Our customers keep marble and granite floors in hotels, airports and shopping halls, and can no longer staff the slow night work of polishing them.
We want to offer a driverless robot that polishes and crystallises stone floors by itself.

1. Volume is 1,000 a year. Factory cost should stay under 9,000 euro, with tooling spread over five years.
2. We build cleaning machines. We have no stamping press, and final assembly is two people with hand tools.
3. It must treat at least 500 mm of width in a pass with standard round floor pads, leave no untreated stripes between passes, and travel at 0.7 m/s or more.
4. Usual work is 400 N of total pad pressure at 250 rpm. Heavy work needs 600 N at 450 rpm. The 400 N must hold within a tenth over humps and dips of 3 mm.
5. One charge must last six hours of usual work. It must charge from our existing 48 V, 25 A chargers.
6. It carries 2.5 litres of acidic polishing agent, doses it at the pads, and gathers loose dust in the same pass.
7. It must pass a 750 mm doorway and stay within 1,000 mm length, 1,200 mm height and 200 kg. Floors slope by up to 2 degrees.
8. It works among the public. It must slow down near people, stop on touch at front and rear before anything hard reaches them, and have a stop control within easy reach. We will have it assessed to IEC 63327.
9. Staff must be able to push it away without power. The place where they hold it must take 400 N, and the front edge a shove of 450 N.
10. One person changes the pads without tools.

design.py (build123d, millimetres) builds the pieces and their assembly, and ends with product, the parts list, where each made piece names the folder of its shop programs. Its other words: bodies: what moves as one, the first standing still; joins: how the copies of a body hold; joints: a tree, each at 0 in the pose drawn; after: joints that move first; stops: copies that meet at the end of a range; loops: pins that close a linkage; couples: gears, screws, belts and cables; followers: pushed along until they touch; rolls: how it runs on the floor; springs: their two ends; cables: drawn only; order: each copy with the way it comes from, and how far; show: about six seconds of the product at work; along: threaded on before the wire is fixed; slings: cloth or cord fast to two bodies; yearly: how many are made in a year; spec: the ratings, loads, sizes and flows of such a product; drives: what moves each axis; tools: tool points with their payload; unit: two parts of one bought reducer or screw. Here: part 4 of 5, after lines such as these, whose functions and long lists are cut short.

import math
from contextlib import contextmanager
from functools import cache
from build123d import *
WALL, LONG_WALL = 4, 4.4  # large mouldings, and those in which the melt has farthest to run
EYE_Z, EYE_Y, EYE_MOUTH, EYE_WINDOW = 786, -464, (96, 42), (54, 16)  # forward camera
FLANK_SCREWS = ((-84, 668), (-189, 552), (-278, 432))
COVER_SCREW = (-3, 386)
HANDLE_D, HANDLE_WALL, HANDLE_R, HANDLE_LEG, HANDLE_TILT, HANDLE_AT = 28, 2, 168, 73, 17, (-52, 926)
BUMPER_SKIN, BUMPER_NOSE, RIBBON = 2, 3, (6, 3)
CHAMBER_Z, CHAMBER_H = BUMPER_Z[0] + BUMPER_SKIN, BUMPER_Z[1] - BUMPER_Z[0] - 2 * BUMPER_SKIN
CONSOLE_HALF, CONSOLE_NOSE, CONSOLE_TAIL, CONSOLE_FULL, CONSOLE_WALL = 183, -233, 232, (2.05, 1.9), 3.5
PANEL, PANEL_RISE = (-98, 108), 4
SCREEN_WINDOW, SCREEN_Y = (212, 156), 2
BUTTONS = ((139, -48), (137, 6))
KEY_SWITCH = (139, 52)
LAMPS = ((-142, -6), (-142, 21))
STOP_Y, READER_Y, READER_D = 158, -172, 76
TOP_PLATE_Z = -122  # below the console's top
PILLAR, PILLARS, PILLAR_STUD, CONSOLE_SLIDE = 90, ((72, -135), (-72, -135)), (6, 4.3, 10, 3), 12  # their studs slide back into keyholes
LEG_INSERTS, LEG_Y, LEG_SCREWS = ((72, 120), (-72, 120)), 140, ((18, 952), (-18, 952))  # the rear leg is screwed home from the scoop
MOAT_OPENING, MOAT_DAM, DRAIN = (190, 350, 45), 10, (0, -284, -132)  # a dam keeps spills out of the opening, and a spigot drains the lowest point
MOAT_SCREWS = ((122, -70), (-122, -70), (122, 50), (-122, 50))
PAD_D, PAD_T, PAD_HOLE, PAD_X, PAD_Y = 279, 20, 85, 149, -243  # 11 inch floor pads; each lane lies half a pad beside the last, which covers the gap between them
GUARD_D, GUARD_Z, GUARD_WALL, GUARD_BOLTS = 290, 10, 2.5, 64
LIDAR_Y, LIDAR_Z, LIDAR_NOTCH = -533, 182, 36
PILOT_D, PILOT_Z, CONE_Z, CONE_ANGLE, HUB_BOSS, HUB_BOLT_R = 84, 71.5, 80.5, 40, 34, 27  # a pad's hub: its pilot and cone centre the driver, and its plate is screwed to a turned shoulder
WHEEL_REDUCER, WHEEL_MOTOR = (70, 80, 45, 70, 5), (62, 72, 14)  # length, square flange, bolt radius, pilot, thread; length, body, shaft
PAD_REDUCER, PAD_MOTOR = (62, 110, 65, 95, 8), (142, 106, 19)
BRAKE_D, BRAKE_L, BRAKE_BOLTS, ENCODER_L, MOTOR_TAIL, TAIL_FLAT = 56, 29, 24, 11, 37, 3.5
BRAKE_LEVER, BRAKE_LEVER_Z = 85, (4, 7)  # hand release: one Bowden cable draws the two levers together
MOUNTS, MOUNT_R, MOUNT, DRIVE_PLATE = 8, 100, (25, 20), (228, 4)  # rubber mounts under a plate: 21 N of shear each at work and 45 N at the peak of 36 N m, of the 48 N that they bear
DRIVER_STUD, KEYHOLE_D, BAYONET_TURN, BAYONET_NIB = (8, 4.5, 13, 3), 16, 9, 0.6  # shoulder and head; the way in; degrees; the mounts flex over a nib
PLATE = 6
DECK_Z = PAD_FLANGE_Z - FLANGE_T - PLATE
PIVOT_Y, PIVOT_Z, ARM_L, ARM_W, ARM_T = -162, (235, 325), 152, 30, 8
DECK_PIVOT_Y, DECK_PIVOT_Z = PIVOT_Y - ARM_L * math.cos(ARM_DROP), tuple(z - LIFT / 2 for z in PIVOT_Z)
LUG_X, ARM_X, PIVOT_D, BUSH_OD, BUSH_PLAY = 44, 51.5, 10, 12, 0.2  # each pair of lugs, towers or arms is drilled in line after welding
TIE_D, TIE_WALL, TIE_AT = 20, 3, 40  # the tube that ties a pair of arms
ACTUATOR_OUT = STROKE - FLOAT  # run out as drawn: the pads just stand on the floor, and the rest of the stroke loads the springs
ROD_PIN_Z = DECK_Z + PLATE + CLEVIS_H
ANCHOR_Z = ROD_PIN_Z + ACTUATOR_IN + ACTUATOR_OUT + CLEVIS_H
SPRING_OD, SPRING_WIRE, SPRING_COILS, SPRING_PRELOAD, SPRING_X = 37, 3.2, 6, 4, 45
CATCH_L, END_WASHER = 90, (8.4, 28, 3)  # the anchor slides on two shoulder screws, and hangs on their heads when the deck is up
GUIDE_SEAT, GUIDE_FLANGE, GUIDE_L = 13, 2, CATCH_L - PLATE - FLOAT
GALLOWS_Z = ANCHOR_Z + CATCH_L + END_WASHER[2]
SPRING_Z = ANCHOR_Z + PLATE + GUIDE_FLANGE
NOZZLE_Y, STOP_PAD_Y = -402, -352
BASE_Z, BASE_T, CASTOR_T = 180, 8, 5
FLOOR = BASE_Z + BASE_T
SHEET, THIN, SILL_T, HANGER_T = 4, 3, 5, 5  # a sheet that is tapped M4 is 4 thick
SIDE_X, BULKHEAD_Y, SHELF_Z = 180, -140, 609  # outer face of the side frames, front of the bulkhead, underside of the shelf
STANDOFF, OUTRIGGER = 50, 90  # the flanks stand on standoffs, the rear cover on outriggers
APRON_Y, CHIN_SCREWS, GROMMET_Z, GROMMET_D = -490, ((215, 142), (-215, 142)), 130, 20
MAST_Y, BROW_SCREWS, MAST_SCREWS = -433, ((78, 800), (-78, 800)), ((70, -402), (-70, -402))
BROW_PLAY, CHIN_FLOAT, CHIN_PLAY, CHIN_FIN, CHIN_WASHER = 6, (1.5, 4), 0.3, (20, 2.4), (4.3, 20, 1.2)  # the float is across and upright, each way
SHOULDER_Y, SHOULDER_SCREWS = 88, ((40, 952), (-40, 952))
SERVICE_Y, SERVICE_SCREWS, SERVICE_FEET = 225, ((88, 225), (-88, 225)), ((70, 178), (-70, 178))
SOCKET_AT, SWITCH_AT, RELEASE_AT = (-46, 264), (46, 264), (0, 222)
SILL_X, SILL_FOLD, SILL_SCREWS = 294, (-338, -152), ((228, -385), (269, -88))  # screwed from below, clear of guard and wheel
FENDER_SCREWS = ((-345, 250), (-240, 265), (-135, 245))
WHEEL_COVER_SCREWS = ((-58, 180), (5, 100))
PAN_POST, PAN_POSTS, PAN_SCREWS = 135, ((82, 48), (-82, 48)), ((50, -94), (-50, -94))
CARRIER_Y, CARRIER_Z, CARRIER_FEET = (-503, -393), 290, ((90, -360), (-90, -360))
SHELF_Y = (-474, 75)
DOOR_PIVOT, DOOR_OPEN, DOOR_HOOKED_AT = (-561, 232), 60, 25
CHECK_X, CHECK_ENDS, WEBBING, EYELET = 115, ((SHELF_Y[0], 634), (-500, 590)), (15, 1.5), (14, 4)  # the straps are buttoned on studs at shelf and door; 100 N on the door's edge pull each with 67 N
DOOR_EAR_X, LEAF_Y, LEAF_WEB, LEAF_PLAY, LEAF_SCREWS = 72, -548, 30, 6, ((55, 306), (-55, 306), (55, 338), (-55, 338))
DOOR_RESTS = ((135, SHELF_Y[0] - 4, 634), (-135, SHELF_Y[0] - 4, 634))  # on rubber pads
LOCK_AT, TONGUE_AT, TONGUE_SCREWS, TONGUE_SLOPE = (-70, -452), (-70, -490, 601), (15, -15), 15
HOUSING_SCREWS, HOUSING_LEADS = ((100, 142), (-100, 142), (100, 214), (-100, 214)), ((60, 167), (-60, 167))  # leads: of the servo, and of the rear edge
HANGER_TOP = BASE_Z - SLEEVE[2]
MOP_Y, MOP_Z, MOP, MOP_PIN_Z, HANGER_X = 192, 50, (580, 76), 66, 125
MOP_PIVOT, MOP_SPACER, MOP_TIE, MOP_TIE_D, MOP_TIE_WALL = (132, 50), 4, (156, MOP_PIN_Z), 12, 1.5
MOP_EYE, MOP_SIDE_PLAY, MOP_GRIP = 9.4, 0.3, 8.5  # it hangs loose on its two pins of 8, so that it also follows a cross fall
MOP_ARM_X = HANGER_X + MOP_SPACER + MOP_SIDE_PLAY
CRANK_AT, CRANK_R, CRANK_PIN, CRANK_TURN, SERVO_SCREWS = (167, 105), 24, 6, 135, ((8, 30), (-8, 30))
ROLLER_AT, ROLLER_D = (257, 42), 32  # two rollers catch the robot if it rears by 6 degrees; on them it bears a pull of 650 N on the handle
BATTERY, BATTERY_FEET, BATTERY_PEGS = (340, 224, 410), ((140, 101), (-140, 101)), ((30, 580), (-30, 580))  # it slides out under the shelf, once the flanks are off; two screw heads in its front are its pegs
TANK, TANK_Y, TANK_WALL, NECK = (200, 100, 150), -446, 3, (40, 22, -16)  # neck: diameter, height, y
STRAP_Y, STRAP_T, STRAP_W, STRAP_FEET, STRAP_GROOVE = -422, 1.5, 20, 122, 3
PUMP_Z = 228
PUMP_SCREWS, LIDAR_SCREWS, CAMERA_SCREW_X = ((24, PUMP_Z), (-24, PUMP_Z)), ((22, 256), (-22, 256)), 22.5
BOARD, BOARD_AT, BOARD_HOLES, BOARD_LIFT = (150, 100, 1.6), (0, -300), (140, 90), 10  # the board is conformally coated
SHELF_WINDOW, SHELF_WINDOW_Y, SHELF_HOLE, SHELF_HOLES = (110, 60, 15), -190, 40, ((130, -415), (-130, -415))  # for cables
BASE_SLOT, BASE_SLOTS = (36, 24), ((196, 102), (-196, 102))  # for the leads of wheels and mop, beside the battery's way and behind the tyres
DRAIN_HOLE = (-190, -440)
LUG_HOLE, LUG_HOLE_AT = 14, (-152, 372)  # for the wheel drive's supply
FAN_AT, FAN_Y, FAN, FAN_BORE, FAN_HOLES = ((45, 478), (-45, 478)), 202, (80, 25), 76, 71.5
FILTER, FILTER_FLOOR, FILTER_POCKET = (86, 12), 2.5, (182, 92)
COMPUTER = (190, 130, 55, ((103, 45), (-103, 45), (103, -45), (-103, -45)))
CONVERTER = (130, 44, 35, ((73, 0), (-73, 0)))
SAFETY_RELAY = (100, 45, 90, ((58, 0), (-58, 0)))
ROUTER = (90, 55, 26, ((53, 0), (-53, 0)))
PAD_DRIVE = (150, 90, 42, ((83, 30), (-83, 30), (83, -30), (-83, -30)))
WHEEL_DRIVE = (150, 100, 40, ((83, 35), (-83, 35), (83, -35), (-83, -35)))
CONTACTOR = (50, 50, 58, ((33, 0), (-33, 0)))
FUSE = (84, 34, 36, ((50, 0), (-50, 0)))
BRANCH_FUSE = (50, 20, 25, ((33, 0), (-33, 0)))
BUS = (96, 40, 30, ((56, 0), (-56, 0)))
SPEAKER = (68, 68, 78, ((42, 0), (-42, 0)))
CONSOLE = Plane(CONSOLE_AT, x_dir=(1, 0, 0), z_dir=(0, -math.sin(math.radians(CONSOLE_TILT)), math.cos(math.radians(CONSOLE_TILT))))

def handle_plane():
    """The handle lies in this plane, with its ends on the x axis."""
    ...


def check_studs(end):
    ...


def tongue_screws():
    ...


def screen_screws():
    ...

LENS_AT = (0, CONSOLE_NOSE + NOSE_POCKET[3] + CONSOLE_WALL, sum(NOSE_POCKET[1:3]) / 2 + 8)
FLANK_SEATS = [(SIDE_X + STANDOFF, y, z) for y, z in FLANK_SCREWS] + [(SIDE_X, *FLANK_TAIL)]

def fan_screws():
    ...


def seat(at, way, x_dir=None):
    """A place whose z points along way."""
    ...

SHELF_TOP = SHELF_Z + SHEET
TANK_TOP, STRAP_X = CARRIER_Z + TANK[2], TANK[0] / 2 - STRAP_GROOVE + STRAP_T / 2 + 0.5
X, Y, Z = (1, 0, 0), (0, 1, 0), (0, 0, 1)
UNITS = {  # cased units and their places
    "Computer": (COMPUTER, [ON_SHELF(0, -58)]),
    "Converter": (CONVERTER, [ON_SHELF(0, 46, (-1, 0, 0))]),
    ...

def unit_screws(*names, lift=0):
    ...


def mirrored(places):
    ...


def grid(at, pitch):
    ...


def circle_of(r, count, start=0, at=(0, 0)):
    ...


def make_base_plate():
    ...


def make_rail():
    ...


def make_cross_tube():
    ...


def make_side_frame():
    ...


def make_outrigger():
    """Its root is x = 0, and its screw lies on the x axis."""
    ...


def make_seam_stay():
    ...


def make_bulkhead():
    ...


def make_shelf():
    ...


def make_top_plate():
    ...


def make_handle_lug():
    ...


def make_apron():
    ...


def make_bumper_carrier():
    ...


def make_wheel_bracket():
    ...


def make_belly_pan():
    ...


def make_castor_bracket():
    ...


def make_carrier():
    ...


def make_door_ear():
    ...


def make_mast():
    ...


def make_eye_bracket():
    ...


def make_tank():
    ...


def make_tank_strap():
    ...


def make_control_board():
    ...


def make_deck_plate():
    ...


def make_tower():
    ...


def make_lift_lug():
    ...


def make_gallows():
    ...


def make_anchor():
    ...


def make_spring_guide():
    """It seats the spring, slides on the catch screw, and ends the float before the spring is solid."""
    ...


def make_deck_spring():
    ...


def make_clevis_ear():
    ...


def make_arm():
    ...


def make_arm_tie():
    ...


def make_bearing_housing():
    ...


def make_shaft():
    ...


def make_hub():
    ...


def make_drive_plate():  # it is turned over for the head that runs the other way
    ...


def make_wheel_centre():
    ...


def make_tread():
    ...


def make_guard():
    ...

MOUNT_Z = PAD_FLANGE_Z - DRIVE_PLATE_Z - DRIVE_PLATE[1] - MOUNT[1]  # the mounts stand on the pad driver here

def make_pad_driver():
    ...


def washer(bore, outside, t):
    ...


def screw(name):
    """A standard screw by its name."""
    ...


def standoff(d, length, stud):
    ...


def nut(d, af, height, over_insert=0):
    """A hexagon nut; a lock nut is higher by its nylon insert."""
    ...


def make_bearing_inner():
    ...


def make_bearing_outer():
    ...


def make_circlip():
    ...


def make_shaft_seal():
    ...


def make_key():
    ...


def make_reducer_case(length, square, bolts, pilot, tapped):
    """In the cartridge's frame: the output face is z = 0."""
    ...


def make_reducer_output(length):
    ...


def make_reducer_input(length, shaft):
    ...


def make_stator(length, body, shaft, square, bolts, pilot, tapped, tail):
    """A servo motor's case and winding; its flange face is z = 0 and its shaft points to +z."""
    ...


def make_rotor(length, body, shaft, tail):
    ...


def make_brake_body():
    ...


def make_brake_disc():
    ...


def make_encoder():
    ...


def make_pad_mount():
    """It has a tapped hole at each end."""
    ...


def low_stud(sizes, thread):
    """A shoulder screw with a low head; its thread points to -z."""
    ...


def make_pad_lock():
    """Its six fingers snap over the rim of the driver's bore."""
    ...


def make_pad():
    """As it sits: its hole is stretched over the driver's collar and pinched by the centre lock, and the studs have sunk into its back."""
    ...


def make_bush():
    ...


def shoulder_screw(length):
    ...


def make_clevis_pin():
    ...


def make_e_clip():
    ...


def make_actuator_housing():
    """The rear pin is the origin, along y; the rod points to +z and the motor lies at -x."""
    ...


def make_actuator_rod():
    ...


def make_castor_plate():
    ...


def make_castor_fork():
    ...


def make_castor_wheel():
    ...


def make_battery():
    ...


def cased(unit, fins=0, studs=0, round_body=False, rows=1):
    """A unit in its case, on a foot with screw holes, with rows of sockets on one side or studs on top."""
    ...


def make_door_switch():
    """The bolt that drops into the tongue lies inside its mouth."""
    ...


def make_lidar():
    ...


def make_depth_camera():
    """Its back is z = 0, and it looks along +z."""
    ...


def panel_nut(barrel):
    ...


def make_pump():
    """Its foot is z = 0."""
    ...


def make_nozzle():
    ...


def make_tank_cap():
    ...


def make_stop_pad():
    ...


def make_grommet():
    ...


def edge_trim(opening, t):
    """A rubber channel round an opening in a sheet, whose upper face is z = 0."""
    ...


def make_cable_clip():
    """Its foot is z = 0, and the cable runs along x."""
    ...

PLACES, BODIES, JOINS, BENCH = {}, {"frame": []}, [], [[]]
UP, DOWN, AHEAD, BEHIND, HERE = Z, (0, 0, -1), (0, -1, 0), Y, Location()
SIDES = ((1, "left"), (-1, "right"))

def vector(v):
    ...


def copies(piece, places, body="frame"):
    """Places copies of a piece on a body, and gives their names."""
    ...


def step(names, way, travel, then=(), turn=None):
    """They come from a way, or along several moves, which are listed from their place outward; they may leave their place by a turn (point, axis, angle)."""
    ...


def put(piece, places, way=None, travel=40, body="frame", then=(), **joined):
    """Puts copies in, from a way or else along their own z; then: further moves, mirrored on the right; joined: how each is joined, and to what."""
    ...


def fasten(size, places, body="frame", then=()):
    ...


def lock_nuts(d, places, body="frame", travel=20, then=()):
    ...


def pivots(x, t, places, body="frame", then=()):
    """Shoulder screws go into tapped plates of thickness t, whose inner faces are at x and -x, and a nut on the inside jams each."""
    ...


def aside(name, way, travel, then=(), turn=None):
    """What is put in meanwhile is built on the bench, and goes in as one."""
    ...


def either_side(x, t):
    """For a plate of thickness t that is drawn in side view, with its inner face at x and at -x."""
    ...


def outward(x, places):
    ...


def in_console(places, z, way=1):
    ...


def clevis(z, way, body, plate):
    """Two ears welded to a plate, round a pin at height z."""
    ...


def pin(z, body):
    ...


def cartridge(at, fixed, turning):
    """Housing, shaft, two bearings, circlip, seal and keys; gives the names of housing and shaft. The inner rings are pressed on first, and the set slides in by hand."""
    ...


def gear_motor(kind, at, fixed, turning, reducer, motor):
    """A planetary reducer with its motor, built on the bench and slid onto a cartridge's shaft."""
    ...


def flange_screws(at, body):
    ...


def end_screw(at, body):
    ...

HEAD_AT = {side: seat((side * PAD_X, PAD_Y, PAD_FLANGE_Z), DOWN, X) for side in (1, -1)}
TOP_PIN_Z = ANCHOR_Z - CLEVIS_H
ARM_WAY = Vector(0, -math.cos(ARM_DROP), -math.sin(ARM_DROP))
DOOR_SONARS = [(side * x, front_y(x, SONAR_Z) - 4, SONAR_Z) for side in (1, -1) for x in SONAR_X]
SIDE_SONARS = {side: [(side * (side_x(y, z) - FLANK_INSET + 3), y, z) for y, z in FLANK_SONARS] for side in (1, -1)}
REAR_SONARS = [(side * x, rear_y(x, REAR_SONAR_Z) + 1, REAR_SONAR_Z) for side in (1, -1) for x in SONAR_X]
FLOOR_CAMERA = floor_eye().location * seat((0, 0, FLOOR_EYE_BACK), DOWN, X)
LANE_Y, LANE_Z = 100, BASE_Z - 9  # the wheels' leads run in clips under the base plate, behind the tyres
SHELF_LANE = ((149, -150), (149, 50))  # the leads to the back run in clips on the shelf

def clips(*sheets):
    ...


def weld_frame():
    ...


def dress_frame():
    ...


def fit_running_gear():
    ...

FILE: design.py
def fit_deck():
    springs = mirrored([(SPRING_X, PAD_Y)])
    between_lugs = [(0, 0, 30), (0, -400, 0)]
    put("End washer", [Pos(*p, GALLOWS_Z - END_WASHER[2]) for p in springs], DOWN, 10)  # they centre the springs
    with aside("anchor", DOWN, 8, [(0, -300, 0)]):
        anchor = put("Anchor", [Pos(0, PAD_Y, ANCHOR_Z)], body="anchor")
        clevis(TOP_PIN_Z, -1, "anchor", anchor)
        put("Spring guide", [Pos(*p, ANCHOR_Z + PLATE) for p in springs], UP, 10, "anchor", press=anchor)
        put("Deck spring", [Pos(*p, SPRING_Z) for p in springs], UP, GUIDE_L + 5, "anchor")
    put("Catch screw", [seat((*p, GALLOWS_Z - END_WASHER[2]), DOWN) for p in springs], travel=CATCH_L + 15, then=[(0, -300, 0)])
    put("Thin nut", [Pos(*p, GALLOWS_Z + PLATE) for p in springs], travel=10, then=[(0, -300, 0)])
    for z, body in zip(PIVOT_Z, ("lower arms", "upper arms")):
        pivot = Vector(0, PIVOT_Y, z)
        with aside(body, AHEAD, 60):
            tie = put("Arm tie", [seat(pivot + ARM_WAY * TIE_AT - Vector(ARM_X, 0, 0), X)], body=body)
            for side, x in ((1, ARM_X), (-1, -ARM_X - ARM_T)):
                arm = put("Arm", [seat(pivot + Vector(x, 0, 0), X, ARM_WAY)], (side, 0, 0), 20, body, weld=tie)
                put("Bush", [seat(pivot + ARM_WAY * reach + Vector(side * ARM_X, 0, 0), (-side, 0, 0)) for reach in (0, ARM_L)], travel=12, body=body, press=arm)
        pivots(LUG_X, PLATE, [(PIVOT_Y, z)], then=between_lugs)
    with aside("deck", DOWN, 330):
        plate = put("Deck plate", [Pos(0, 0, DECK_Z)], body="deck")
        put("Tower", either_side(LUG_X, PLATE), UP, body="deck", weld=plate)
        clevis(ROD_PIN_Z, 1, "deck", plate)
        hung = seat((0, PAD_Y, TOP_PIN_Z), DOWN, Y)
        step(copies("Actuator", [hung], "actuator") + copies("Actuator rod", [hung * Pos(0, 0, ACTUATOR_OUT)], "actuator rod"), UP, 220)
        pin(ROD_PIN_Z, "deck")
        put("Nozzle", [Pos(side * PAD_X, NOZZLE_Y, DECK_Z + PLATE) for side in (1, -1)], travel=25, body="deck")
        put("Nozzle nut", [Pos(side * PAD_X, NOZZLE_Y, DECK_Z) for side in (1, -1)], DOWN, 20, "deck")
        put("Stop pad", [seat((side * PAD_X, STOP_PAD_Y, DECK_Z + PLATE), DOWN) for side in (1, -1)], UP, 10, "deck", glue=plate)
        for side, name in SIDES:
            at, pad = HEAD_AT[side], name + " pad"
            with aside(pad + " cartridge", UP, 80):
                cartridge(at, "deck", pad)
            with aside(pad + " motor", UP, 35):
                gear_motor("Pad", at, "deck", pad, PAD_REDUCER, PAD_MOTOR)
            flange_screws(at, "deck")
            put("Guard", [Pos(side * PAD_X, PAD_Y, 0)], DOWN, 80, "deck")
            fasten("ISO4762 M5x8", [seat((*p, DECK_Z - GUARD_WALL), DOWN) for p in circle_of(GUARD_BOLTS, 4, 0, (side * PAD_X, PAD_Y))], "deck")
            centre, top = (side * PAD_X, PAD_Y), MOUNT_Z + MOUNT[1]
            mounts = circle_of(MOUNT_R, MOUNTS, 0, centre)
            with aside(pad + " hub", DOWN, 70):
                put("Hub", [at], body=pad)
                disc = put("Drive plate", [seat((*centre, top + DRIVE_PLATE[1] * (side < 0)), (0, 0, side), X)], UP, 10, pad)
                put("Hub screw", [at * Pos(*p, CONE_Z) for p in circle_of(HUB_BOLT_R, 4, 45)], travel=27, body=pad)
            end_screw(at, pad)
            with aside(pad + " driver", DOWN, 70, turn=((*centre, 0), Z, side * BAYONET_TURN)):
                driver = put("Pad driver", [Pos(*centre)], body=pad)
                put("Pad mount", [Pos(*p, MOUNT_Z) for p in mounts], UP, 20, pad)
                put("Mount screw", [seat((*p, PAD_T), DOWN) for p in mounts], travel=14, body=pad)
                put("Driver stud", [Pos(*p, top) for p in mounts], travel=10, body=pad, snap=disc)
                put("Pad", [Pos(*centre)], DOWN, 25, pad, press=driver)  # it grips the collar, and the studs drive it
                put("Pad lock", [Pos(*centre)], DOWN, 35, pad, snap=driver)
    pivots(LUG_X, PLATE, [(DECK_PIVOT_Y, z) for z in DECK_PIVOT_Z], "deck", between_lugs)
    pin(TOP_PIN_Z, "anchor")


def fit_inside():
    over_shelf = [(0, 0, 90), (0, -400, 0)]
    for name, (_, places) in UNITS.items():
        then = over_shelf if name in ("Safety relay", "Router") else ()
        put(name, places, travel=20, then=then)
        fasten("ISO4762 M4x8", unit_screws(name, lift=THIN), then=then)
    put("Cable clip", [seat((*p, SHELF_TOP), UP, Y) for p in mirrored(SHELF_LANE)], travel=10, glue="Shelf-1")
    put("Board standoff", [Pos(*p, SHELF_TOP) for p in grid(BOARD_AT, BOARD_HOLES)], travel=10, then=over_shelf)
    put("Control board", [Pos(*BOARD_AT, SHELF_TOP + BOARD_LIFT)], travel=10, then=over_shelf)
    fasten("ISO4762 M3x6", [Pos(*p, SHELF_TOP + BOARD_LIFT + BOARD[2]) for p in grid(BOARD_AT, BOARD_HOLES)], then=over_shelf)
    with aside("battery", BEHIND, 260):
        put("Battery", [Pos(0, 0, FLOOR)])
        fasten("ISO4762 M6x12", [seat((x, BULKHEAD_Y + SHEET, z), AHEAD) for x, z in BATTERY_PEGS])
    fasten("ISO4762 M8x12", [Pos(*p, FLOOR + THIN) for p in BATTERY_FEET])
    put("Grommet", [seat((0, APRON_Y, GROMMET_Z), Y)], travel=10, snap="Apron-1")
    with aside("tank carrier", AHEAD, 200):
        carrier = put("Carrier", [HERE])
        put("Door ear", either_side(DOOR_EAR_X, PLATE), AHEAD, 20, weld=carrier)
        pivots(DOOR_EAR_X, PLATE, [DOOR_PIVOT])
        clips("Carrier-1")
        put("Lidar", [Pos(0, LIDAR_Y, LIDAR_Z)], AHEAD, 20)
        fasten("ISO4762 M4x10", [seat((x, CARRIER_Y[0] + SHEET, z), Y) for x, z in LIDAR_SCREWS])
        put("Pump", [seat((0, CARRIER_Y[1], PUMP_Z), AHEAD, X)], DOWN, 70)
        fasten("ISO4762 M4x10", [seat((x, CARRIER_Y[1] + SHEET, z), Y) for x, z in PUMP_SCREWS])
        tank = put("Tank", [Pos(0, TANK_Y, CARRIER_Z)], travel=20)
        put("Tank strap", [HERE], UP, TANK[2] + 5)
        fasten("ISO4762 M4x6", [Pos(x, STRAP_Y, CARRIER_Z + STRAP_T) for x in (STRAP_FEET, -STRAP_FEET)])
        put("Tank cap", [Pos(0, TANK_Y + NECK[2], TANK_TOP + NECK[1])], travel=195, press=tank)
    fasten("ISO4762 M6x10", [Pos(*p, FLOOR + SHEET) for p in CARRIER_FEET])
    with aside("mast", UP, 45, [(0, -150, 0)]):
        mast = put("Mast", [HERE])
        put("Eye bracket", [HERE], AHEAD, 20, weld=mast)
        clips("Mast-1")
        for camera in (FLOOR_CAMERA, seat((0, MAST_Y, EYE_Z), AHEAD, X)):
            put("Depth camera", [camera], travel=20)
            fasten("ISO4762 M3x8", [camera * seat((x, 0, -SHEET), DOWN) for x in (CAMERA_SCREW_X, -CAMERA_SCREW_X)])
    fasten("ISO4762 M6x16", [Pos(*p, SHELF_TOP + SHEET) for p in MAST_SCREWS])
    lock_nuts(6, [seat((*p, SHELF_Z), DOWN) for p in MAST_SCREWS], travel=12)
    with aside("service panel", BEHIND, 100):
        put("Service panel", [HERE])
        for name, (x, z), barrel in (("Charge socket", SOCKET_AT, 30), ("Main switch", SWITCH_AT, 30), ("Release knob", RELEASE_AT, 22)):
            put(name, [seat((x, SERVICE_Y + SHEET, z), Y, X)], travel=50)
            put(f"Panel nut M{barrel}", [seat((x, SERVICE_Y, z), Y, X)], AHEAD, 45)
    fasten("ISO4762 M6x10", [Pos(*p, FLOOR + SHEET) for p in SERVICE_FEET])


def fit_mop():
    inside, ears = HANGER_X - HANGER_T, MOP_ARM_X + HANGER_T + MOP_SIDE_PLAY
    with aside("mop housing", DOWN, 40):
        housing = put("Mop housing", [HERE])
        put("Sleeve", [Pos(*p, HANGER_TOP) for p in HOUSING_SCREWS], travel=20, press=housing)
        put("Rear edge", [HERE], BEHIND, 40, glue=housing)
    with aside("mop lift", DOWN, 140):
        put("Mop hanger", [HERE])
        servo = seat((inside, *CRANK_AT), X, Y)
        step(copies("Mop servo", [servo]) + copies("Mop crank", [servo], "mop crank"), DOWN, 110)
        fasten("ISO4762 M4x10", [servo * Pos(*p, HANGER_T) for p in SERVO_SCREWS])
        with aside("mop arms", DOWN, 100):
            tie = put("Mop tie", [seat((-MOP_ARM_X, *MOP_TIE), X)], body="mop arms")
            arms = [put("Mop arm", [place], (side, 0, 0), 10, "mop arms", weld=tie) for side, place in zip((1, -1), either_side(MOP_ARM_X, HANGER_T))]
        put("Mop spacer", outward(HANGER_X, [MOP_PIVOT]), DOWN, 30)
        for (side, name), place in zip(SIDES, outward(HANGER_X + 0.25, [ROLLER_AT])):
            put("Roller", [place], travel=15, body=name + " roller")
        pivots(inside, HANGER_T, [MOP_PIVOT, ROLLER_AT])
    fasten("ISO4762 M6x30", [seat((*p, HANGER_TOP - HANGER_T), DOWN) for p in HOUSING_SCREWS])
    with aside("mop", DOWN, 110):
        plate = put("Mop plate", [Pos(0, MOP_Y, MOP_Z)], body="mop")
        put("Mop ear", [Pos(0, MOP_Y, MOP_Z + THIN) * place for place in either_side(ears, THIN)], UP, 10, "mop", weld=plate)
        BENCH[-1].append({"put": copies("Mop", [Pos(0, MOP_Y, MOP_Z)], "mop"), "in_place": "opened"})  # its pockets are pulled over the plate's ends
    put("Detent pin", outward(ears + THIN, [(MOP_Y, MOP_PIN_Z)]), travel=20, body="mop arms", then=[(0, 150, 0)], snap=arms)


def fit_covers():
    put("Front shell", [HERE], AHEAD, 450)
    put("Chin washer", [seat((x, APRON_Y + CHIN_PLAY, z), Y) for x, z in CHIN_SCREWS], travel=40, then=[(0, 0, -150)])
    fasten("TAPPING 4.2x16", [seat((x, APRON_Y + CHIN_PLAY + CHIN_WASHER[2], z), Y) for x, z in CHIN_SCREWS] + [seat((x, MAST_Y + SHEET, z), Y) for x, z in BROW_SCREWS])
    put("Shoulder", [HERE], BEHIND, 330)
    fasten("ISO7380 M4x8", [seat((x, SHOULDER_Y + 3, z), Y) for x, z in SHOULDER_SCREWS])
    ends = [handle_plane().location * seat((side * HANDLE_R, 0, 0), Y) for side in (1, -1)]
    with aside("handle", handle_plane().y_dir, 200):
        handle = put("Handle", [handle_plane().location])
        put("Handle plug", ends, -handle_plane().y_dir, 20, weld=handle)
    fasten("ISO4762 M8x20", [end * seat((0, 0, -PLATE), DOWN) for end in ends])
    put("Moat", [HERE], CONSOLE.z_dir, 100)
    fasten("ISO7380 M4x8", in_console(MOAT_SCREWS, TOP_PLATE_Z + 3))
    with aside("console", -CONSOLE.y_dir, CONSOLE_SLIDE, [CONSOLE.z_dir * 50, CONSOLE.y_dir * -40, CONSOLE.z_dir * 120]):
        console = put("Console", [CONSOLE.location])
        below = -CONSOLE.z_dir
        put("Insert", in_console(PILLARS + LEG_INSERTS, TOP_PLATE_Z + PILLAR, -1), travel=12, press=console)  # melted in
        put("Screen gasket", in_console([(0, SCREEN_Y)], PANEL_RISE - CONSOLE_WALL), below, 100, glue=console)
        put("Screen", [CONSOLE.location], below, 100)
        fasten("TAPPING 4.2x13", in_console(screen_screws(), -20, -1))
        for name, places, z, barrel in (("Button", BUTTONS, PANEL_RISE, 16), ("Key switch", [KEY_SWITCH], PANEL_RISE, 19), ("Lamp", LAMPS, PANEL_RISE, 10), ("Stop button", [(0, STOP_Y)], 0, 22)):
            put(name, in_console(places, z), travel=45)
            put(f"Panel nut M{barrel}", in_console(places, z - CONSOLE_WALL), below, 45)
        put("Card reader", in_console([(0, READER_Y + 3)], -CONSOLE_WALL), below, 30, glue=console)
        hood = put("Camera hood", [CONSOLE.location], CONSOLE.y_dir, 15, then=[below * 120], glue=console)
        put("Nose camera", [CONSOLE.location * seat(LENS_AT, AHEAD)], CONSOLE.y_dir, 10, then=[below * 120], glue=hood)
        put("Pillar", in_console(PILLARS, TOP_PLATE_Z + PILLAR, -1), travel=12)
        put("Pillar stud", in_console(PILLARS, TOP_PLATE_Z, -1), travel=10)
        put("Console leg", [HERE], below, 100)
        fasten("ISO4762 M5x10", in_console(LEG_INSERTS, TOP_PLATE_Z + PILLAR - SHEET, -1))
    fasten("ISO7380 M4x12", [seat((x, SHOULDER_Y + 3, z), Y) for x, z in LEG_SCREWS])
    put("Flank standoff", outward(SIDE_X, FLANK_SCREWS), travel=10)
    for side, name in SIDES:  # a flank is slid up under the white covers, so it comes off without them
        with aside(name + " flank", (side * 3, 6, -22), 1, [(side * 200, 0, 0)]):
            flank = put("Flank " + name, [HERE])
            put("Side sonar", [seat(at, (side, 0, 0)) for at in SIDE_SONARS[side]], travel=25, press=flank)
    fasten("ISO7380 M4x8", [place for x, y, z in FLANK_SEATS for place in outward(x + 3, [(y, z)])])
    with aside("rear cover", BEHIND, 350):
        cover = put("Rear cover", [HERE])
        on_wall = lambda places, y, way: [seat((x, FAN_Y + y, z), way, X) for x, z in places]
        put("Rear sonar", [seat(at, BEHIND) for at in REAR_SONARS], travel=25, press=cover)
        frames = put("Filter frame", on_wall(FAN_AT, WALL, BEHIND))
        put("ISO7380 M4x40", on_wall(fan_screws(), WALL + FILTER_FLOOR, BEHIND), travel=42)
        put("Fan", on_wall(FAN_AT, 0, AHEAD))
        put("Fan guard", on_wall(FAN_AT, -FAN[1], AHEAD), travel=15)
        lock_nuts(4, on_wall(fan_screws(), -FAN[1] - 1, AHEAD), travel=12)
        put("Filter mat", on_wall(FAN_AT, WALL + FILTER_FLOOR, BEHIND), press=frames)
    fasten("ISO7380 M4x8", outward(SIDE_X + OUTRIGGER + 3, [COVER_SCREW]) + [seat((x, SERVICE_Y + SHEET + 3, z), Y) for x, z in SERVICE_SCREWS])
    for side, name in SIDES:
        with aside(name + " fender", (side, 0, 0), 100):
            put("Sill " + name, [HERE])
            for cover, places in (("Fender ", FENDER_SCREWS), ("Wheel cover ", WHEEL_COVER_SCREWS)):
                put(cover + name, [HERE], (side, 0, 0), 60)
                fasten("TAPPING 4.2x16", [seat((side * (SILL_X - SILL_T), y, z), (-side, 0, 0)) for y, z in places])
        fasten("ISO4762 M6x16", [seat((side * x, y, BASE_Z), DOWN) for x, y in SILL_SCREWS])
    ribbon = put("Switch strip", [Pos(0, 0, CHAMBER_Z + (CHAMBER_H - RIBBON[0]) / 2)], AHEAD, 60, glue="Bumper carrier-1")
    put("Bumper sponge", [Pos(0, 0, CHAMBER_Z)], AHEAD, 60, glue=ribbon)
    put("Bumper", [HERE], AHEAD, 120, glue="Bumper carrier-1")
    put("Stop pad", [seat((x, SHELF_Y[0], z), Y) for x, _, z in DOOR_RESTS], AHEAD, 10, glue="Shelf-1")
    put("Strap stud", [seat(at, AHEAD) for at in check_studs(0)], travel=10)
    lean = math.radians(DOOR_HOOKED_AT)
    with aside("door", (0, -math.sin(lean), math.cos(lean)), 14, [(0, -58, -17), (0, -250, 0)], ((0, *DOOR_PIVOT), X, DOOR_HOOKED_AT)):
        door = put("Door", [HERE], body="door")
        put("Sonar", [seat(at, AHEAD) for at in DOOR_SONARS], travel=25, body="door", press=door)
        put("Door leaf", [HERE], BEHIND, 60, "door")
        fasten("TAPPING 4.2x16", [seat((x, LEAF_Y + THIN, z), Y) for x, z in LEAF_SCREWS], "door")
        put("Door tongue", [seat(TONGUE_AT, Y, X)], travel=20, body="door")
        fasten("TAPPING 4.2x13", [seat(Vector(at) + (0, 2, 0), Y) for at in tongue_screws()], "door")
        put("Insert", [seat(at, Y) for at in check_studs(1)], travel=12, body="door", press=door)  # melted in
        put("Strap stud", [seat(at, Y) for at in check_studs(1)], travel=10, body="door")
    BENCH[-1].append({"put": copies("Check strap", [Pos(side * CHECK_X, 0, 0) for side in (1, -1)]), "in_place": "threaded"})  # buttoned on with the door ajar


for stage in (weld_frame, dress_frame, fit_running_gear, fit_deck, fit_inside, fit_mop, fit_covers):
    stage()


# ================================================================ cables and dosing tubes
RED, DARK, ORANGE, GREY, YELLOW, HOSE = "red rubber", "black rubber", "orange rubber", "grey rubber", "yellow rubber", "white plastic"


def cable(d, finish, *corners, on="frame", riding=0, bend=3.6):
    """A lead from terminal to terminal, bent round each corner at so many diameters. It lies on one body, or only its last corners ride on that, behind a slack loop."""
    points = [Vector(*p) for p in corners]
    ways = [(b - a).normalized() for a, b in zip(points, points[1:])]
    passes = [(0, points[0], ways[0])]
    for k, (before, after) in enumerate(zip(ways, ways[1:]), 1):
        back = bend * d * math.tan(math.radians(before.get_angle(after)) / 2)
        passes += [(k, points[k] - before * back, before), (k, points[k] + after * back, after)]
    passes.append((len(ways), points[-1], ways[-1]))
    loose = len(points) - riding if riding else -1  # the slack loop hangs free round this corner
    passes = [p for p, last in zip(passes, [None, *passes]) if p[0] != loose and (last is None or (p[1] - last[1]).length > 0.5)]
    return {"d": d, "finish": finish, "through": [[on if k > loose else "frame", [round(c, 1) for c in at], vector(way)] for k, at, way in passes]}

def wheel_lane(socket, across, up, x):
    """From a socket of the wheel drive, down through the right slot and along the clips to x; across and up: the lead's place in the bundle."""
    y, z = LANE_Y + across, LANE_Z + up
    return (-200, socket, 322), (-200, socket, 350 + across), (-199 - up, y, 350 + across), (-199 - up, y, z), (x, y, z)


# Rails
#   48 V, 73 A peak: battery > 100 A fuse > main switch > contactor > bus block, in 16 mm2.
#   The bus feeds each pad drive through a 40 A fuse (7 A at the usual work, 24 A at the hardest, 48 A for a second; 2 x 6 mm2), and the wheel drive through a 20 A fuse (2 x 5 A, 10 A peak; 2 x 4 mm2).
#   48 V, 25 A: charge socket > the battery's charge port, guarded by its BMS.
#   24 V, 10 A: tap ahead of the contactor > 10 A branch fuse > converter > computer (with lidar, screen and router), control board (4 A fuse), safety relay.
#   24 V safe, 3 A: control board > two contacts of the safety relay in series > back to the board, for the lift's bridge, the pump and the mop's servo.
#   5 V, 0.5 A: regulator on the control board > its controller, sonars and card reader. The cameras take 5 V from the computer's USB.
# Drivers and inputs
#   pad motors and their Hall sensors: one pad drive each. Wheel motors, brakes (24 V from the drive) and encoders: the wheel drive. Drives, battery and safety relay report by CAN to the control board.
#   lift actuator (1.5 A, limited to 2) and its potentiometer, which gives the springs' force: bridge on the control board. Mop servo (0.4 A): its pulse output. Pump, fans and lamps: its low-side switches.
#   first button, key and card reader: its inputs. Sonars: one core each, to its two multiplexers. Lidar and router: Ethernet; cameras and screen: USB; speaker: the computer's amplifier.
# Stop circuit: each device has inputs of its own on the safety relay
#   stop button (2 NC) and door lock (2 NC): the relay drops the contactor, takes the torque off all three drives, and opens the safe 24 V; the brakes close. It watches the contactor's mirror contact, and the second button resets it.
#   lidar's wide field (2 outputs), 500 round the front: the wheel drive is held to 0.1 m/s. Its near field (2 outputs), 80 ahead: the wheel drive stops, and may only back away.
#   bumper and rear edge (an edge input each): the wheel drive stops, keeps its supply, and may only move away from the edge that is pressed.
#   Backing and turning on the spot, the wheel drive is safely held to 0.1 m/s; the rear and side sonars stop it short of what they see.
#   Backing, it is held to 7.5 N m a wheel, which is 150 N in all; turning on the spot, to 12 N m, which swings the castor round and stays under 150 N at the rear corners.
#   The relay frees the door's lock when all stands still and the key is turned. The pulled release knob opens both brakes, and the contactor's coil.
# A cable with several cores is one line here; the leads to door, console, flanks and rear cover have a plug and a hand's length of slack, and leads that run side by side are tied together
CABLES = [
    cable(9, ORANGE, (74, -161, 529), (36, -161, 529), (36, -161, 600), (36, -345, 600), (149, -345, 600), (149, -345, 286), (149, -304, 286), on="deck", riding=3),  # pad drive to left pad motor
    cable(9, ORANGE, (-74, -161, 529), (-36, -161, 529), (-36, -161, 600), (-36, -345, 600), (-149, -345, 600), (-149, -345, 286), (-149, -304, 286), on="deck", riding=3),  # pad drive to right pad motor
    cable(6, HOSE, (32, -453, 220), (85, -453, 220), (85, -453, 265), (149, -402, 265), (149, -402, 120), on="deck", riding=2),  # pump to left nozzle
    cable(6, HOSE, (-32, -453, 220), (-85, -453, 220), (-85, -453, 265), (-149, -402, 265), (-149, -402, 120), on="deck", riding=2),  # pump to right nozzle
    cable(8, RED, (100, 102, 500), (100, 135, 500), (175, 135, 480), (226, 65, 455), (226, 65, 424)),  # battery plus to fuse
    cable(8, RED, (226, 65, 376), (226, 65, 270), (226, 140, 270), (52, 140, 270), (52, 185, 270)),  # fuse to main switch; the service panel swings aside on its leads, which all come from the left but the charge socket's, from above
    cable(8, RED, (41, 185, 258), (41, 135, 258), (186, 135, 204), (186, -76, 204), (248, -76, 245), (248, -76, 287)),  # main switch to contactor
    cable(8, RED, (248, -100, 293), (248, -100, 330), (220, -85, 365), (220, -85, 401)),  # contactor to bus plus
    cable(8, DARK, (50, 102, 500), (50, 150, 500), (130, 160, 526), (216, 70, 526), (220, -85, 526), (220, -85, 479)),  # battery minus to bus minus
    cable(8, DARK, (220, -88, 452), (220, -135, 452), (220, -220, 507), (45, -220, 507), (45, -161, 507), (74, -161, 507)),  # bus to left pad drive
    cable(8, DARK, (220, -88, 428), (220, -235, 428), (220, -235, 507), (30, -235, 507), (30, -161, 507), (-74, -161, 507)),  # bus to right pad drive
    cable(7, DARK, (223, -85, 452), (250, -85, 452), (250, -152, 372), (-200, -152, 372), (-200, -95, 372), (-200, -95, 322)),  # bus to wheel drive
    cable(8, DARK, (-46, 189, 264), (-46, 150, 264), (-46, 150, 500), (-46, 102, 500)),  # charge socket to battery
    cable(6, ORANGE, *wheel_lane(-7, 3, -4, 66), (66, LANE_Y + 3, 93), (66, 45, 93)),  # wheel drive to left wheel motor
    cable(6, ORANGE, *wheel_lane(15, -3, -4, -66), (-66, LANE_Y - 3, 93), (-66, 45, 93)),  # wheel drive to right wheel motor
    cable(6, HOSE, (0, -462, 477), (0, -462, 530), (160, -466, 530), (160, -466, 236), (110, -400, 236), (55, -453, 236), (32, -453, 236)),  # tank to pump
    cable(12, HOSE, tuple(CONSOLE.from_local_coords(DRAIN)), (0, -398, 783), (-138, -412, 762), (-138, -412, 420), (*DRAIN_HOLE, 280), (*DRAIN_HOLE, BASE_Z)),  # the moat's drain, to the floor
    cable(5, DARK, (-30, -342, 625), (-30, -342, 645), (-30, -415, 645), (-122, -415, 645), (-122, -415, 601), (-13, -415, 601), (-13, -330, 601), (0, -330, 345), (0, -303, 345), on="actuator", riding=2),  # control board to lift actuator
    cable(4, DARK, (-45, -342, 625), (-45, -342, 660), (-45, -362, 688), (80, -362, 688), (80, -150, 688), (193, -150, 688), (193, -43, 688), (193, -43, 208), (193, 100, 208), (193, 100, 173), (130, 167, 173), (60, 167, 173), (60, 167, 125), (84, 167, 125)),  # control board to mop servo
    cable(4, DARK, *wheel_lane(-25, 4, 1, 24), (24, 55, 172), (24, 55, 100), (24, 28, 100)),  # wheel drive to left brake
    cable(4, DARK, *wheel_lane(-47, -4, 1, -24), (-24, 55, 172), (-24, 55, 100), (-24, 28, 100)),  # wheel drive to right brake
    cable(4, GREY, *wheel_lane(-33, 0, 5, 7), (7, 45, 176), (7, 45, 100), (7, 15, 100)),  # wheel drive to left encoder
    cable(4, GREY, *wheel_lane(-55, 0, 1, -7), (-7, 45, 172), (-7, 45, 100), (-7, 15, 100)),  # wheel drive to right encoder
    cable(5, DARK, (0, 187, 222), (0, 135, 222), (201, 110, 240), (201, 106, 135), (120, BRAKE_LEVER, 100), (38, BRAKE_LEVER, 100), bend=8),  # Bowden cable: its sheath runs from the release knob to the left brake's lever
    cable(2, "stainless steel", (35, BRAKE_LEVER, 100), (-35, BRAKE_LEVER, 100)),  # its wire runs on to the right brake's lever
    cable(3, YELLOW, (6, 187, 216), (6, 150, 216), (194, 128, 202), (194, -132, 202), (194, -132, 275), (194, -113, 275)),  # release knob's contact to contactor coil
    cable(4, RED, (248, -72, 290), (248, -30, 290), (248, -30, 235), (215, -30, 235), (215, 65, 235), (215, 65, 254)),  # switched plus to branch fuse
    cable(4, RED, (215, 68, 282), (215, 104, 282), (198, 104, 330), (198, 104, 580), (44, 104, 580), (44, 104, 630), (44, 70, 630)),  # branch fuse to converter
    cable(4, DARK, (220, -82, 476), (220, 20, 476), (188, 20, 476), (188, 20, 620), (188, 105, 620), (188, 105, 590), (22, 105, 590), (22, 105, 630), (22, 70, 630)),  # bus minus to converter
    cable(5, DARK, (0, 70, 630), (0, 90, 630), (0, 90, 675), (60, -258, 675), (60, -258, 625)),  # converter to control board
    cable(4, DARK, (-22, 70, 630), (-22, 85, 630), (-22, 85, 675), (-70, -145, 675), (-70, -145, 640), (-70, -126, 640)),  # converter to computer
    cable(4, DARK, (-44, 70, 630), (-44, 85, 630), (-105, 85, 658), (-105, -268, 658), (-126, -268, 658)),  # converter to safety relay
    cable(3, DARK, (-30, -258, 625), (-30, -258, 855), (-30, -149, 855), (-30, -149, 982), (-139, -149, 982)),  # control board to first lamp
    cable(3, DARK, (-15, -258, 625), (-15, -258, 855), (-15, -123, 855), (-15, -123, 987), (-139, -123, 987)),  # control board to second lamp
    cable(5, GREY, (-44, -126, 640), (-44, -175, 640), (-44, -175, 680), (13, -175, 680), (13, -175, 601), (13, -420, 601), (138, -420, 601), (138, -420, 298), (138, -511, 298), (52, -511, 298), (52, -511, 246), (30, -511, 246)),  # computer to lidar
    cable(4, DARK, (-26, -126, 640), (-26, -250, 640), (100, -250, 640), (100, -445, 640), (100, -445, 786), (44, -445, 786)),  # computer to forward camera
    cable(4, DARK, (-18, -126, 640), (-18, -245, 640), (-18, -245, 734), (-95, -245, 734), (-95, -475, 734), (-44, -475, 734)),  # computer to floor camera
    cable(3, DARK, (-4, -126, 640), (-4, -230, 640), (0, -230, 933), (0, -313, 933)),  # computer to nose camera
    cable(5, DARK, (22, -126, 640), (22, -145, 640), (0, -145, 690), (0, -145, 989)),  # computer to screen
    cable(5, GREY, (66, -126, 640), (66, -230, 640), (66, -230, 685), (25, -230, 685), (25, -230, 626), (90, -230, 626), (90, -283, 626), (108, -283, 626)),  # computer to router
    cable(3, DARK, (48, -126, 640), (48, -140, 640), (48, -140, 695), (187, -140, 695), (187, -40, 695), (187, -40, 352), (200, -18, 334)),  # computer to speaker
    cable(4, GREY, (4, -126, 640), (4, -220, 640), (35, -220, 640), (35, -220, 670), (0, -220, 670), (0, -258, 670), (0, -258, 625)),  # computer to control board
    cable(4, GREY, (15, -258, 625), (15, -258, 660), (15, -200, 660), (185, -200, 660), (185, -200, 441), (55, -200, 441), (55, -161, 441), (74, -161, 441)),  # CAN: control board to left pad drive
    cable(4, GREY, (74, -161, 513), (-74, -161, 513)),  # CAN and safe inputs: left to right pad drive
    cable(4, GREY, (-74, -161, 441), (-55, -161, 441), (-55, -161, 360), (-200, -161, 360), (-200, -161, 390), (-200, -77, 390), (-200, -77, 322)),  # CAN and safe inputs: right pad drive to wheel drive
    cable(4, GREY, (-200, -69, 322), (-200, -69, 350), (-187, -69, 380), (-187, -69, 526), (-187, 118, 526), (-118, 118, 500), (-118, 98, 500)),  # CAN: wheel drive to battery
    cable(5, YELLOW, (-126, -294, 658), (-95, -294, 658), (-95, -135, 658), (0, -135, 975), (0, 15, 975), (0, 15, 993)),  # safety relay to stop button
    cable(3, YELLOW, (-126, -338, 660), (-115, -338, 660), (-115, -470, 660), (-155, -470, 660), (-155, -470, 275), (-2, -470, 275), (-2, -470, 130), (-2, -548, 130), (-2, -548, 105), (-2, -572, 105)),  # safety relay to bumper
    cable(3, YELLOW, (2, -572, 105), (2, -548, 105), (2, -548, 130), (2, -470, 130), (2, -470, 279), (-155, -466, 279), (-155, -466, 656), (-115, -466, 656), (-115, -338, 656), (-126, -338, 656)),  # bumper back to safety relay
    cable(3, YELLOW, (-126, -296, 636), (-114, -296, 636), (-114, -235, 636), (-152, -190, 622), (-152, 104, 622), (-152, 104, 560), (-192, 104, 560), (-192, 82, 500), (-192, 82, 260), (-194, 114, 220), (-194, 114, 173),
          (-130, 169, 173), (-61.5, 169, 173), (-61.5, 169, 138), (-61.5, 259, 138)),  # safety relay to rear edge
    cable(3, YELLOW, (-58.5, 259, 138), (-58.5, 165, 138), (-58.5, 165, 173), (-130, 165, 173), (-191.5, 111, 173), (-191.5, 111, 220), (-192, 78, 260), (-192, 78, 500), (-192, 100, 556), (-152, 100, 556), (-152, 100, 618),
          (-152, -190, 618), (-117, -238, 636), (-117, -292, 636), (-126, -292, 636)),  # rear edge back to safety relay
    cable(4, YELLOW, (-126, -320, 658), (-105, -320, 658), (-105, -385, 658), (-122, -406, 658), (-122, -406, 594), (-81, -406, 594), (-81, -436, 594)),  # safety relay to door lock
    cable(3, YELLOW, (-126, -338, 636), (-108, -338, 636), (-108, -452, 636), (-160, -455, 636), (-160, -455, 298), (-140, -511, 298), (-52, -511, 298), (-52, -511, 246), (-30, -511, 246)),  # safety relay to the lidar's field outputs
    cable(4, YELLOW, (-126, -272, 636), (-86, -272, 636), (-86, -240, 636), (-44, -205, 636), (-44, -205, 565), (-50, -166, 535), (-74, -164, 535)),  # safety relay to the drives' safe inputs
    cable(4, YELLOW, (-126, -276, 658), (-100, -276, 658), (-100, -276, 690), (155, -276, 690), (187, -130, 690), (187, -130, 320), (205, -130, 290), (205, -112, 290)),  # safety relay to contactor coil and mirror contact
    cable(5, YELLOW, (-126, -312, 658), (-60, -312, 658), (-60, -258, 658), (-60, -258, 625)),  # safety relay to control board: safe 24 V and CAN
    cable(4, DARK, (-15, -342, 625), (-15, -342, 640), (-15, -421, 640), (-170, -421, 640), (-170, -421, 228), (-18, -421, 228)),  # control board to pump
    cable(3, DARK, (45, -258, 625), (45, -258, 650), (146, -225, 650), (146, -190, 622), (146, 140, 622), (120, 190, 505), (84, 190, 505)),  # control board to left fan
    cable(3, DARK, (-45, -258, 625), (-45, -258, 668), (-146, -225, 668), (-146, -190, 622), (-146, 140, 622), (-120, 190, 505), (-84, 190, 505)),  # control board to right fan
    cable(3, DARK, (45, -342, 625), (45, -342, 845), (45, -191, 845), (45, -191, 973), (133, -191, 973)),  # control board to first button
    cable(3, YELLOW, (-126, -316, 636), (-110, -316, 636), (-110, -316, 720), (60, -138, 800), (60, -138, 982), (131, -138, 982)),  # safety relay to second button
    cable(3, DARK, (30, -258, 625), (30, -258, 690), (30, -92, 690), (30, -92, 988), (132, -92, 988)),  # control board to key switch
    cable(3, DARK, (0, -342, 625), (0, -342, 645), (-35, -342, 645), (-35, -230, 645), (-35, -230, 905), (18, -307, 905), (18, -307, 972)),  # control board to card reader
    cable(4, GREY, (15, -342, 625), (15, -342, 645), (124, -425, 645), (124, -425, 330), (143, -440, 300), (143, -512, 300), (143, -512, 232), (131, -545, 232), (106, -554, 232), (106, -550, 275), (106, -520, 360), (79, -520, 407), (79, -548, 407), on="door", riding=5),  # control board to door sonars, by way of the hinge
    cable(3, GREY, (79, -548, 399), (79, -510, 399), (105, -510, 399), (105, -540, 399), (55, -540, 399), (55, -552, 399), on="door"),  # door sonar loom
    cable(3, GREY, (55, -552, 407), (55, -540, 407), (-55, -540, 407), (-55, -552, 407), on="door"),  # door sonar loom
    cable(3, GREY, (-55, -552, 399), (-55, -505, 399), (-25, -505, 399), (-25, -535, 399), (-79, -535, 399), (-79, -548, 399), on="door"),  # door sonar loom
    cable(3, GREY, (30, -342, 625), (30, -342, 645), (30, -305, 645), (185, -305, 645), (225, -305, 443), (225, -233, 443), (253, -233, 443)),  # control board to left sonars
    cable(3, GREY, (253, -233, 434), (240, -233, 434), (240, -205, 434), (253, -205, 434)),  # left sonar loom
    cable(3, GREY, (-60, -342, 625), (-60, -342, 675), (-60, -233, 675), (-185, -233, 675), (-185, -233, 443), (-253, -233, 443)),  # control board to right sonars
    cable(3, GREY, (-253, -233, 434), (-240, -233, 434), (-240, -205, 434), (-253, -205, 434)),  # right sonar loom
    cable(4, GREY, (58, -342, 625), (58, -342, 654), (152, -232, 654), (152, -190, 622), (152, 150, 622), (152, 175, 379), (79, 175, 379), (79, 208, 379)),  # control board to rear sonars
    cable(3, GREY, (79, 208, 371), (79, 195, 371), (55, 195, 371), (55, 211, 371)),  # rear sonar loom
    cable(3, GREY, (55, 211, 379), (55, 198, 379), (-55, 198, 379), (-55, 211, 379)),  # rear sonar loom
    cable(3, GREY, (-55, 211, 371), (-55, 195, 371), (-79, 195, 371), (-79, 208, 371)),  # rear sonar loom
]

if __name__ == "__main__":
    assembly = Compound(children=[
        *[place * make_base_plate() for place in PLACES["Base plate"]],  # Base plate
        *[place * make_rail() for place in PLACES["Rail"]],  # Rail
        *[place * make_cross_tube() for place in PLACES["Cross tube"]],  # Cross tube
        *[place * make_castor_bracket() for place in PLACES["Castor bracket"]],  # Castor bracket
        *[place * make_apron() for place in PLACES["Apron"]],  # Apron
        *[place * make_bumper_carrier() for place in PLACES["Bumper carrier"]],  # Bumper carrier
        *[place * make_bulkhead() for place in PLACES["Bulkhead"]],  # Bulkhead
        *[place * make_lift_lug() for place in PLACES["Lift lug"]],  # Lift lug
        *[place * make_gallows() for place in PLACES["Gallows"]],  # Gallows
        *[place * make_shelf() for place in PLACES["Shelf"]],  # Shelf
        *[place * make_side_frame() for place in PLACES["Side frame"]],  # Side frame
        *[place * make_outrigger() for place in PLACES["Outrigger"]],  # Outrigger
        *[place * make_seam_stay() for place in PLACES["Seam stay"]],  # Seam stay
        *[place * make_top_plate() for place in PLACES["Top plate"]],  # Top plate
        *[place * make_handle_lug() for place in PLACES["Handle lug"]],  # Handle lug
        *[place * make_cable_clip() for place in PLACES["Cable clip"]],  # Cable clip
        *[place * edge_trim(Circle(SHELF_HOLE / 2), SHEET) for place in PLACES["Hole trim"]],  # Hole trim
        *[place * edge_trim(RectangleRounded(*SHELF_WINDOW), SHEET) for place in PLACES["Window trim"]],  # Window trim
        *[place * edge_trim(SlotOverall(*BASE_SLOT), BASE_T) for place in PLACES["Slot trim"]],  # Slot trim
        *[place * edge_trim(Circle(LUG_HOLE / 2), PLATE) for place in PLACES["Lug trim"]],  # Lug trim
        *[place * make_wheel_bracket() for place in PLACES["Wheel bracket"]],  # Wheel bracket
        *[place * make_bearing_housing() for place in PLACES["Bearing housing"]],  # Bearing housing
        *[place * make_shaft() for place in PLACES["Shaft"]],  # Shaft
        *[place * make_bearing_inner() for place in PLACES["Bearing inner ring"]],  # Bearing inner ring
        *[place * make_bearing_outer() for place in PLACES["Bearing outer ring"]],  # Bearing outer ring
        *[place * make_circlip() for place in PLACES["Circlip"]],  # Circlip
        *[place * make_shaft_seal() for place in PLACES["Shaft seal"]],  # Shaft seal
        *[place * make_key() for place in PLACES["Key"]],  # Key
        *[place * make_reducer_case(*WHEEL_REDUCER) for place in PLACES["Wheel reducer"]],  # Wheel reducer
        *[place * make_reducer_output(WHEEL_REDUCER[0]) for place in PLACES["Wheel reducer output"]],  # Wheel reducer output
        *[place * make_reducer_input(WHEEL_REDUCER[0], WHEEL_MOTOR[2]) for place in PLACES["Wheel reducer input"]],  # Wheel reducer input
        *[place * make_stator(*WHEEL_MOTOR, *WHEEL_REDUCER[1:], MOTOR_TAIL) for place in PLACES["Wheel stator"]],  # Wheel stator
        *[place * make_rotor(*WHEEL_MOTOR, MOTOR_TAIL) for place in PLACES["Wheel rotor"]],  # Wheel rotor
        *[place * screw("ISO4762 M5x16") for place in PLACES["ISO4762 M5x16"]],  # ISO4762 M5x16
        *[place * make_brake_body() for place in PLACES["Brake"]],  # Brake
        *[place * make_brake_disc() for place in PLACES["Brake disc"]],  # Brake disc
        *[place * screw("ISO4762 M3x35") for place in PLACES["ISO4762 M3x35"]],  # ISO4762 M3x35
        *[place * make_encoder() for place in PLACES["Encoder"]],  # Encoder
        *[place * screw("ISO4762 M3x6") for place in PLACES["ISO4762 M3x6"]],  # ISO4762 M3x6
        *[place * screw("ISO4762 M6x25") for place in PLACES["ISO4762 M6x25"]],  # ISO4762 M6x25
        *[place * nut(6, 10, 5.2, 7) for place in PLACES["Lock nut M6"]],  # Lock nut M6
        *[place * make_wheel_centre() for place in PLACES["Wheel centre"]],  # Wheel centre
        *[place * make_tread() for place in PLACES["Tread"]],  # Tread
        *[place * washer(*END_WASHER) for place in PLACES["End washer"]],  # End washer
        *[place * screw("ISO7380 M8x16") for place in PLACES["End screw"]],  # End screw
        *[place * standoff(5, PAN_POST, 8) for place in PLACES["Pan post"]],  # Pan post
        *[place * make_belly_pan() for place in PLACES["Belly pan"]],  # Belly pan
        *[place * make_castor_plate() for place in PLACES["Castor plate"]],  # Castor plate
        *[place * make_castor_fork() for place in PLACES["Castor fork"]],  # Castor fork
        *[place * make_castor_wheel() for place in PLACES["Castor wheel"]],  # Castor wheel
        *[place * screw("ISO4017 M8x20") for place in PLACES["ISO4017 M8x20"]],  # ISO4017 M8x20
        *[place * nut(8, 13, 6.8, 9.2) for place in PLACES["Lock nut M8"]],  # Lock nut M8
        *[place * make_anchor() for place in PLACES["Anchor"]],  # Anchor
        *[place * make_clevis_ear() for place in PLACES["Clevis ear"]],  # Clevis ear
        *[place * make_spring_guide() for place in PLACES["Spring guide"]],  # Spring guide
        *[place * make_deck_spring() for place in PLACES["Deck spring"]],  # Deck spring
        *[place * shoulder_screw(CATCH_L) for place in PLACES["Catch screw"]],  # Catch screw
        *[place * nut(8, 13, 4) for place in PLACES["Thin nut"]],  # Thin nut
        *[place * nut(8, 13, 6.8) for place in PLACES["Jam nut"]],  # Jam nut
        *[place * make_arm_tie() for place in PLACES["Arm tie"]],  # Arm tie
        *[place * make_arm() for place in PLACES["Arm"]],  # Arm
        *[place * make_bush() for place in PLACES["Bush"]],  # Bush
        *[place * shoulder_screw(10) for place in PLACES["Shoulder screw"]],  # Shoulder screw
        *[place * make_deck_plate() for place in PLACES["Deck plate"]],  # Deck plate
        *[place * make_tower() for place in PLACES["Tower"]],  # Tower
        *[place * make_actuator_housing() for place in PLACES["Actuator"]],  # Actuator
        *[place * make_actuator_rod() for place in PLACES["Actuator rod"]],  # Actuator rod
        *[place * make_clevis_pin() for place in PLACES["Clevis pin"]],  # Clevis pin
        *[place * make_e_clip() for place in PLACES["E-clip"]],  # E-clip
        *[place * make_nozzle() for place in PLACES["Nozzle"]],  # Nozzle
        *[place * panel_nut(12) for place in PLACES["Nozzle nut"]],  # Nozzle nut
        *[place * make_stop_pad() for place in PLACES["Stop pad"]],  # Stop pad
        *[place * make_reducer_case(*PAD_REDUCER) for place in PLACES["Pad reducer"]],  # Pad reducer
        *[place * make_reducer_output(PAD_REDUCER[0]) for place in PLACES["Pad reducer output"]],  # Pad reducer output
        *[place * make_reducer_input(PAD_REDUCER[0], PAD_MOTOR[2]) for place in PLACES["Pad reducer input"]],  # Pad reducer input
        *[place * make_stator(*PAD_MOTOR, *PAD_REDUCER[1:], 0) for place in PLACES["Pad stator"]],  # Pad stator
        *[place * make_rotor(*PAD_MOTOR, 0) for place in PLACES["Pad rotor"]],  # Pad rotor
        *[place * screw("ISO4762 M8x20") for place in PLACES["ISO4762 M8x20"]],  # ISO4762 M8x20
        *[place * make_guard() for place in PLACES["Guard"]],  # Guard
        *[place * screw("ISO4762 M5x8") for place in PLACES["ISO4762 M5x8"]],  # ISO4762 M5x8
        *[place * make_hub() for place in PLACES["Hub"]],  # Hub
        *[place * make_drive_plate() for place in PLACES["Drive plate"]],  # Drive plate
        *[place * screw("ISO4762 M5x25") for place in PLACES["Hub screw"]],  # Hub screw
        *[place * make_pad_mount() for place in PLACES["Pad mount"]],  # Pad mount
        *[place * make_pad_driver() for place in PLACES["Pad driver"]],  # Pad driver
        *[place * screw("ISO10642 M6x12") for place in PLACES["Mount screw"]],  # Mount screw
        *[place * low_stud(DRIVER_STUD, 6) for place in PLACES["Driver stud"]],  # Driver stud
        *[place * make_pad() for place in PLACES["Pad"]],  # Pad
        *[place * make_pad_lock() for place in PLACES["Pad lock"]],  # Pad lock
        *[place * cased(COMPUTER, fins=12) for place in PLACES["Computer"]],  # Computer
        *[place * screw("ISO4762 M4x8") for place in PLACES["ISO4762 M4x8"]],  # ISO4762 M4x8
        *[place * cased(CONVERTER, fins=4) for place in PLACES["Converter"]],  # Converter
        *[place * cased(SAFETY_RELAY, rows=2) for place in PLACES["Safety relay"]],  # Safety relay
        *[place * cased(ROUTER) for place in PLACES["Router"]],  # Router
        *[place * cased(PAD_DRIVE, fins=8) for place in PLACES["Pad drive"]],  # Pad drive
        *[place * cased(WHEEL_DRIVE, fins=9) for place in PLACES["Wheel drive"]],  # Wheel drive
        *[place * cased(CONTACTOR, studs=2) for place in PLACES["Contactor"]],  # Contactor
        *[place * cased(FUSE, studs=2) for place in PLACES["Fuse"]],  # Fuse
        *[place * cased(BRANCH_FUSE, studs=2) for place in PLACES["Branch fuse"]],  # Branch fuse
        *[place * cased(BUS, studs=4) for place in PLACES["Bus block"]],  # Bus block
        *[place * cased(SPEAKER, round_body=True) for place in PLACES["Speaker"]],  # Speaker
        *[place * standoff(3, BOARD_LIFT, 6) for place in PLACES["Board standoff"]],  # Board standoff
        *[place * make_control_board() for place in PLACES["Control board"]],  # Control board
        *[place * make_battery() for place in PLACES["Battery"]],  # Battery
        *[place * screw("ISO4762 M8x12") for place in PLACES["ISO4762 M8x12"]],  # ISO4762 M8x12
        *[place * screw("ISO4762 M6x12") for place in PLACES["ISO4762 M6x12"]],  # ISO4762 M6x12
        *[place * make_grommet() for place in PLACES["Grommet"]],  # Grommet
        *[place * make_carrier() for place in PLACES["Carrier"]],  # Carrier
        *[place * make_door_ear() for place in PLACES["Door ear"]],  # Door ear
        *[place * make_lidar() for place in PLACES["Lidar"]],  # Lidar
        *[place * screw("ISO4762 M4x10") for place in PLACES["ISO4762 M4x10"]],  # ISO4762 M4x10
        *[place * make_door_switch() for place in PLACES["Door switch"]],  # Door switch
        *[place * screw("ISO4762 M3x8") for place in PLACES["ISO4762 M3x8"]],  # ISO4762 M3x8
        *[place * make_pump() for place in PLACES["Pump"]],  # Pump
        *[place * make_tank() for place in PLACES["Tank"]],  # Tank
        *[place * make_tank_strap() for place in PLACES["Tank strap"]],  # Tank strap
        *[place * screw("ISO4762 M4x6") for place in PLACES["ISO4762 M4x6"]],  # ISO4762 M4x6
        *[place * make_tank_cap() for place in PLACES["Tank cap"]],  # Tank cap
        *[place * screw("ISO4762 M6x10") for place in PLACES["ISO4762 M6x10"]],  # ISO4762 M6x10
        *[place * make_mast() for place in PLACES["Mast"]],  # Mast
        *[place * make_eye_bracket() for place in PLACES["Eye bracket"]],  # Eye bracket
        *[place * make_depth_camera() for place in PLACES["Depth camera"]],  # Depth camera
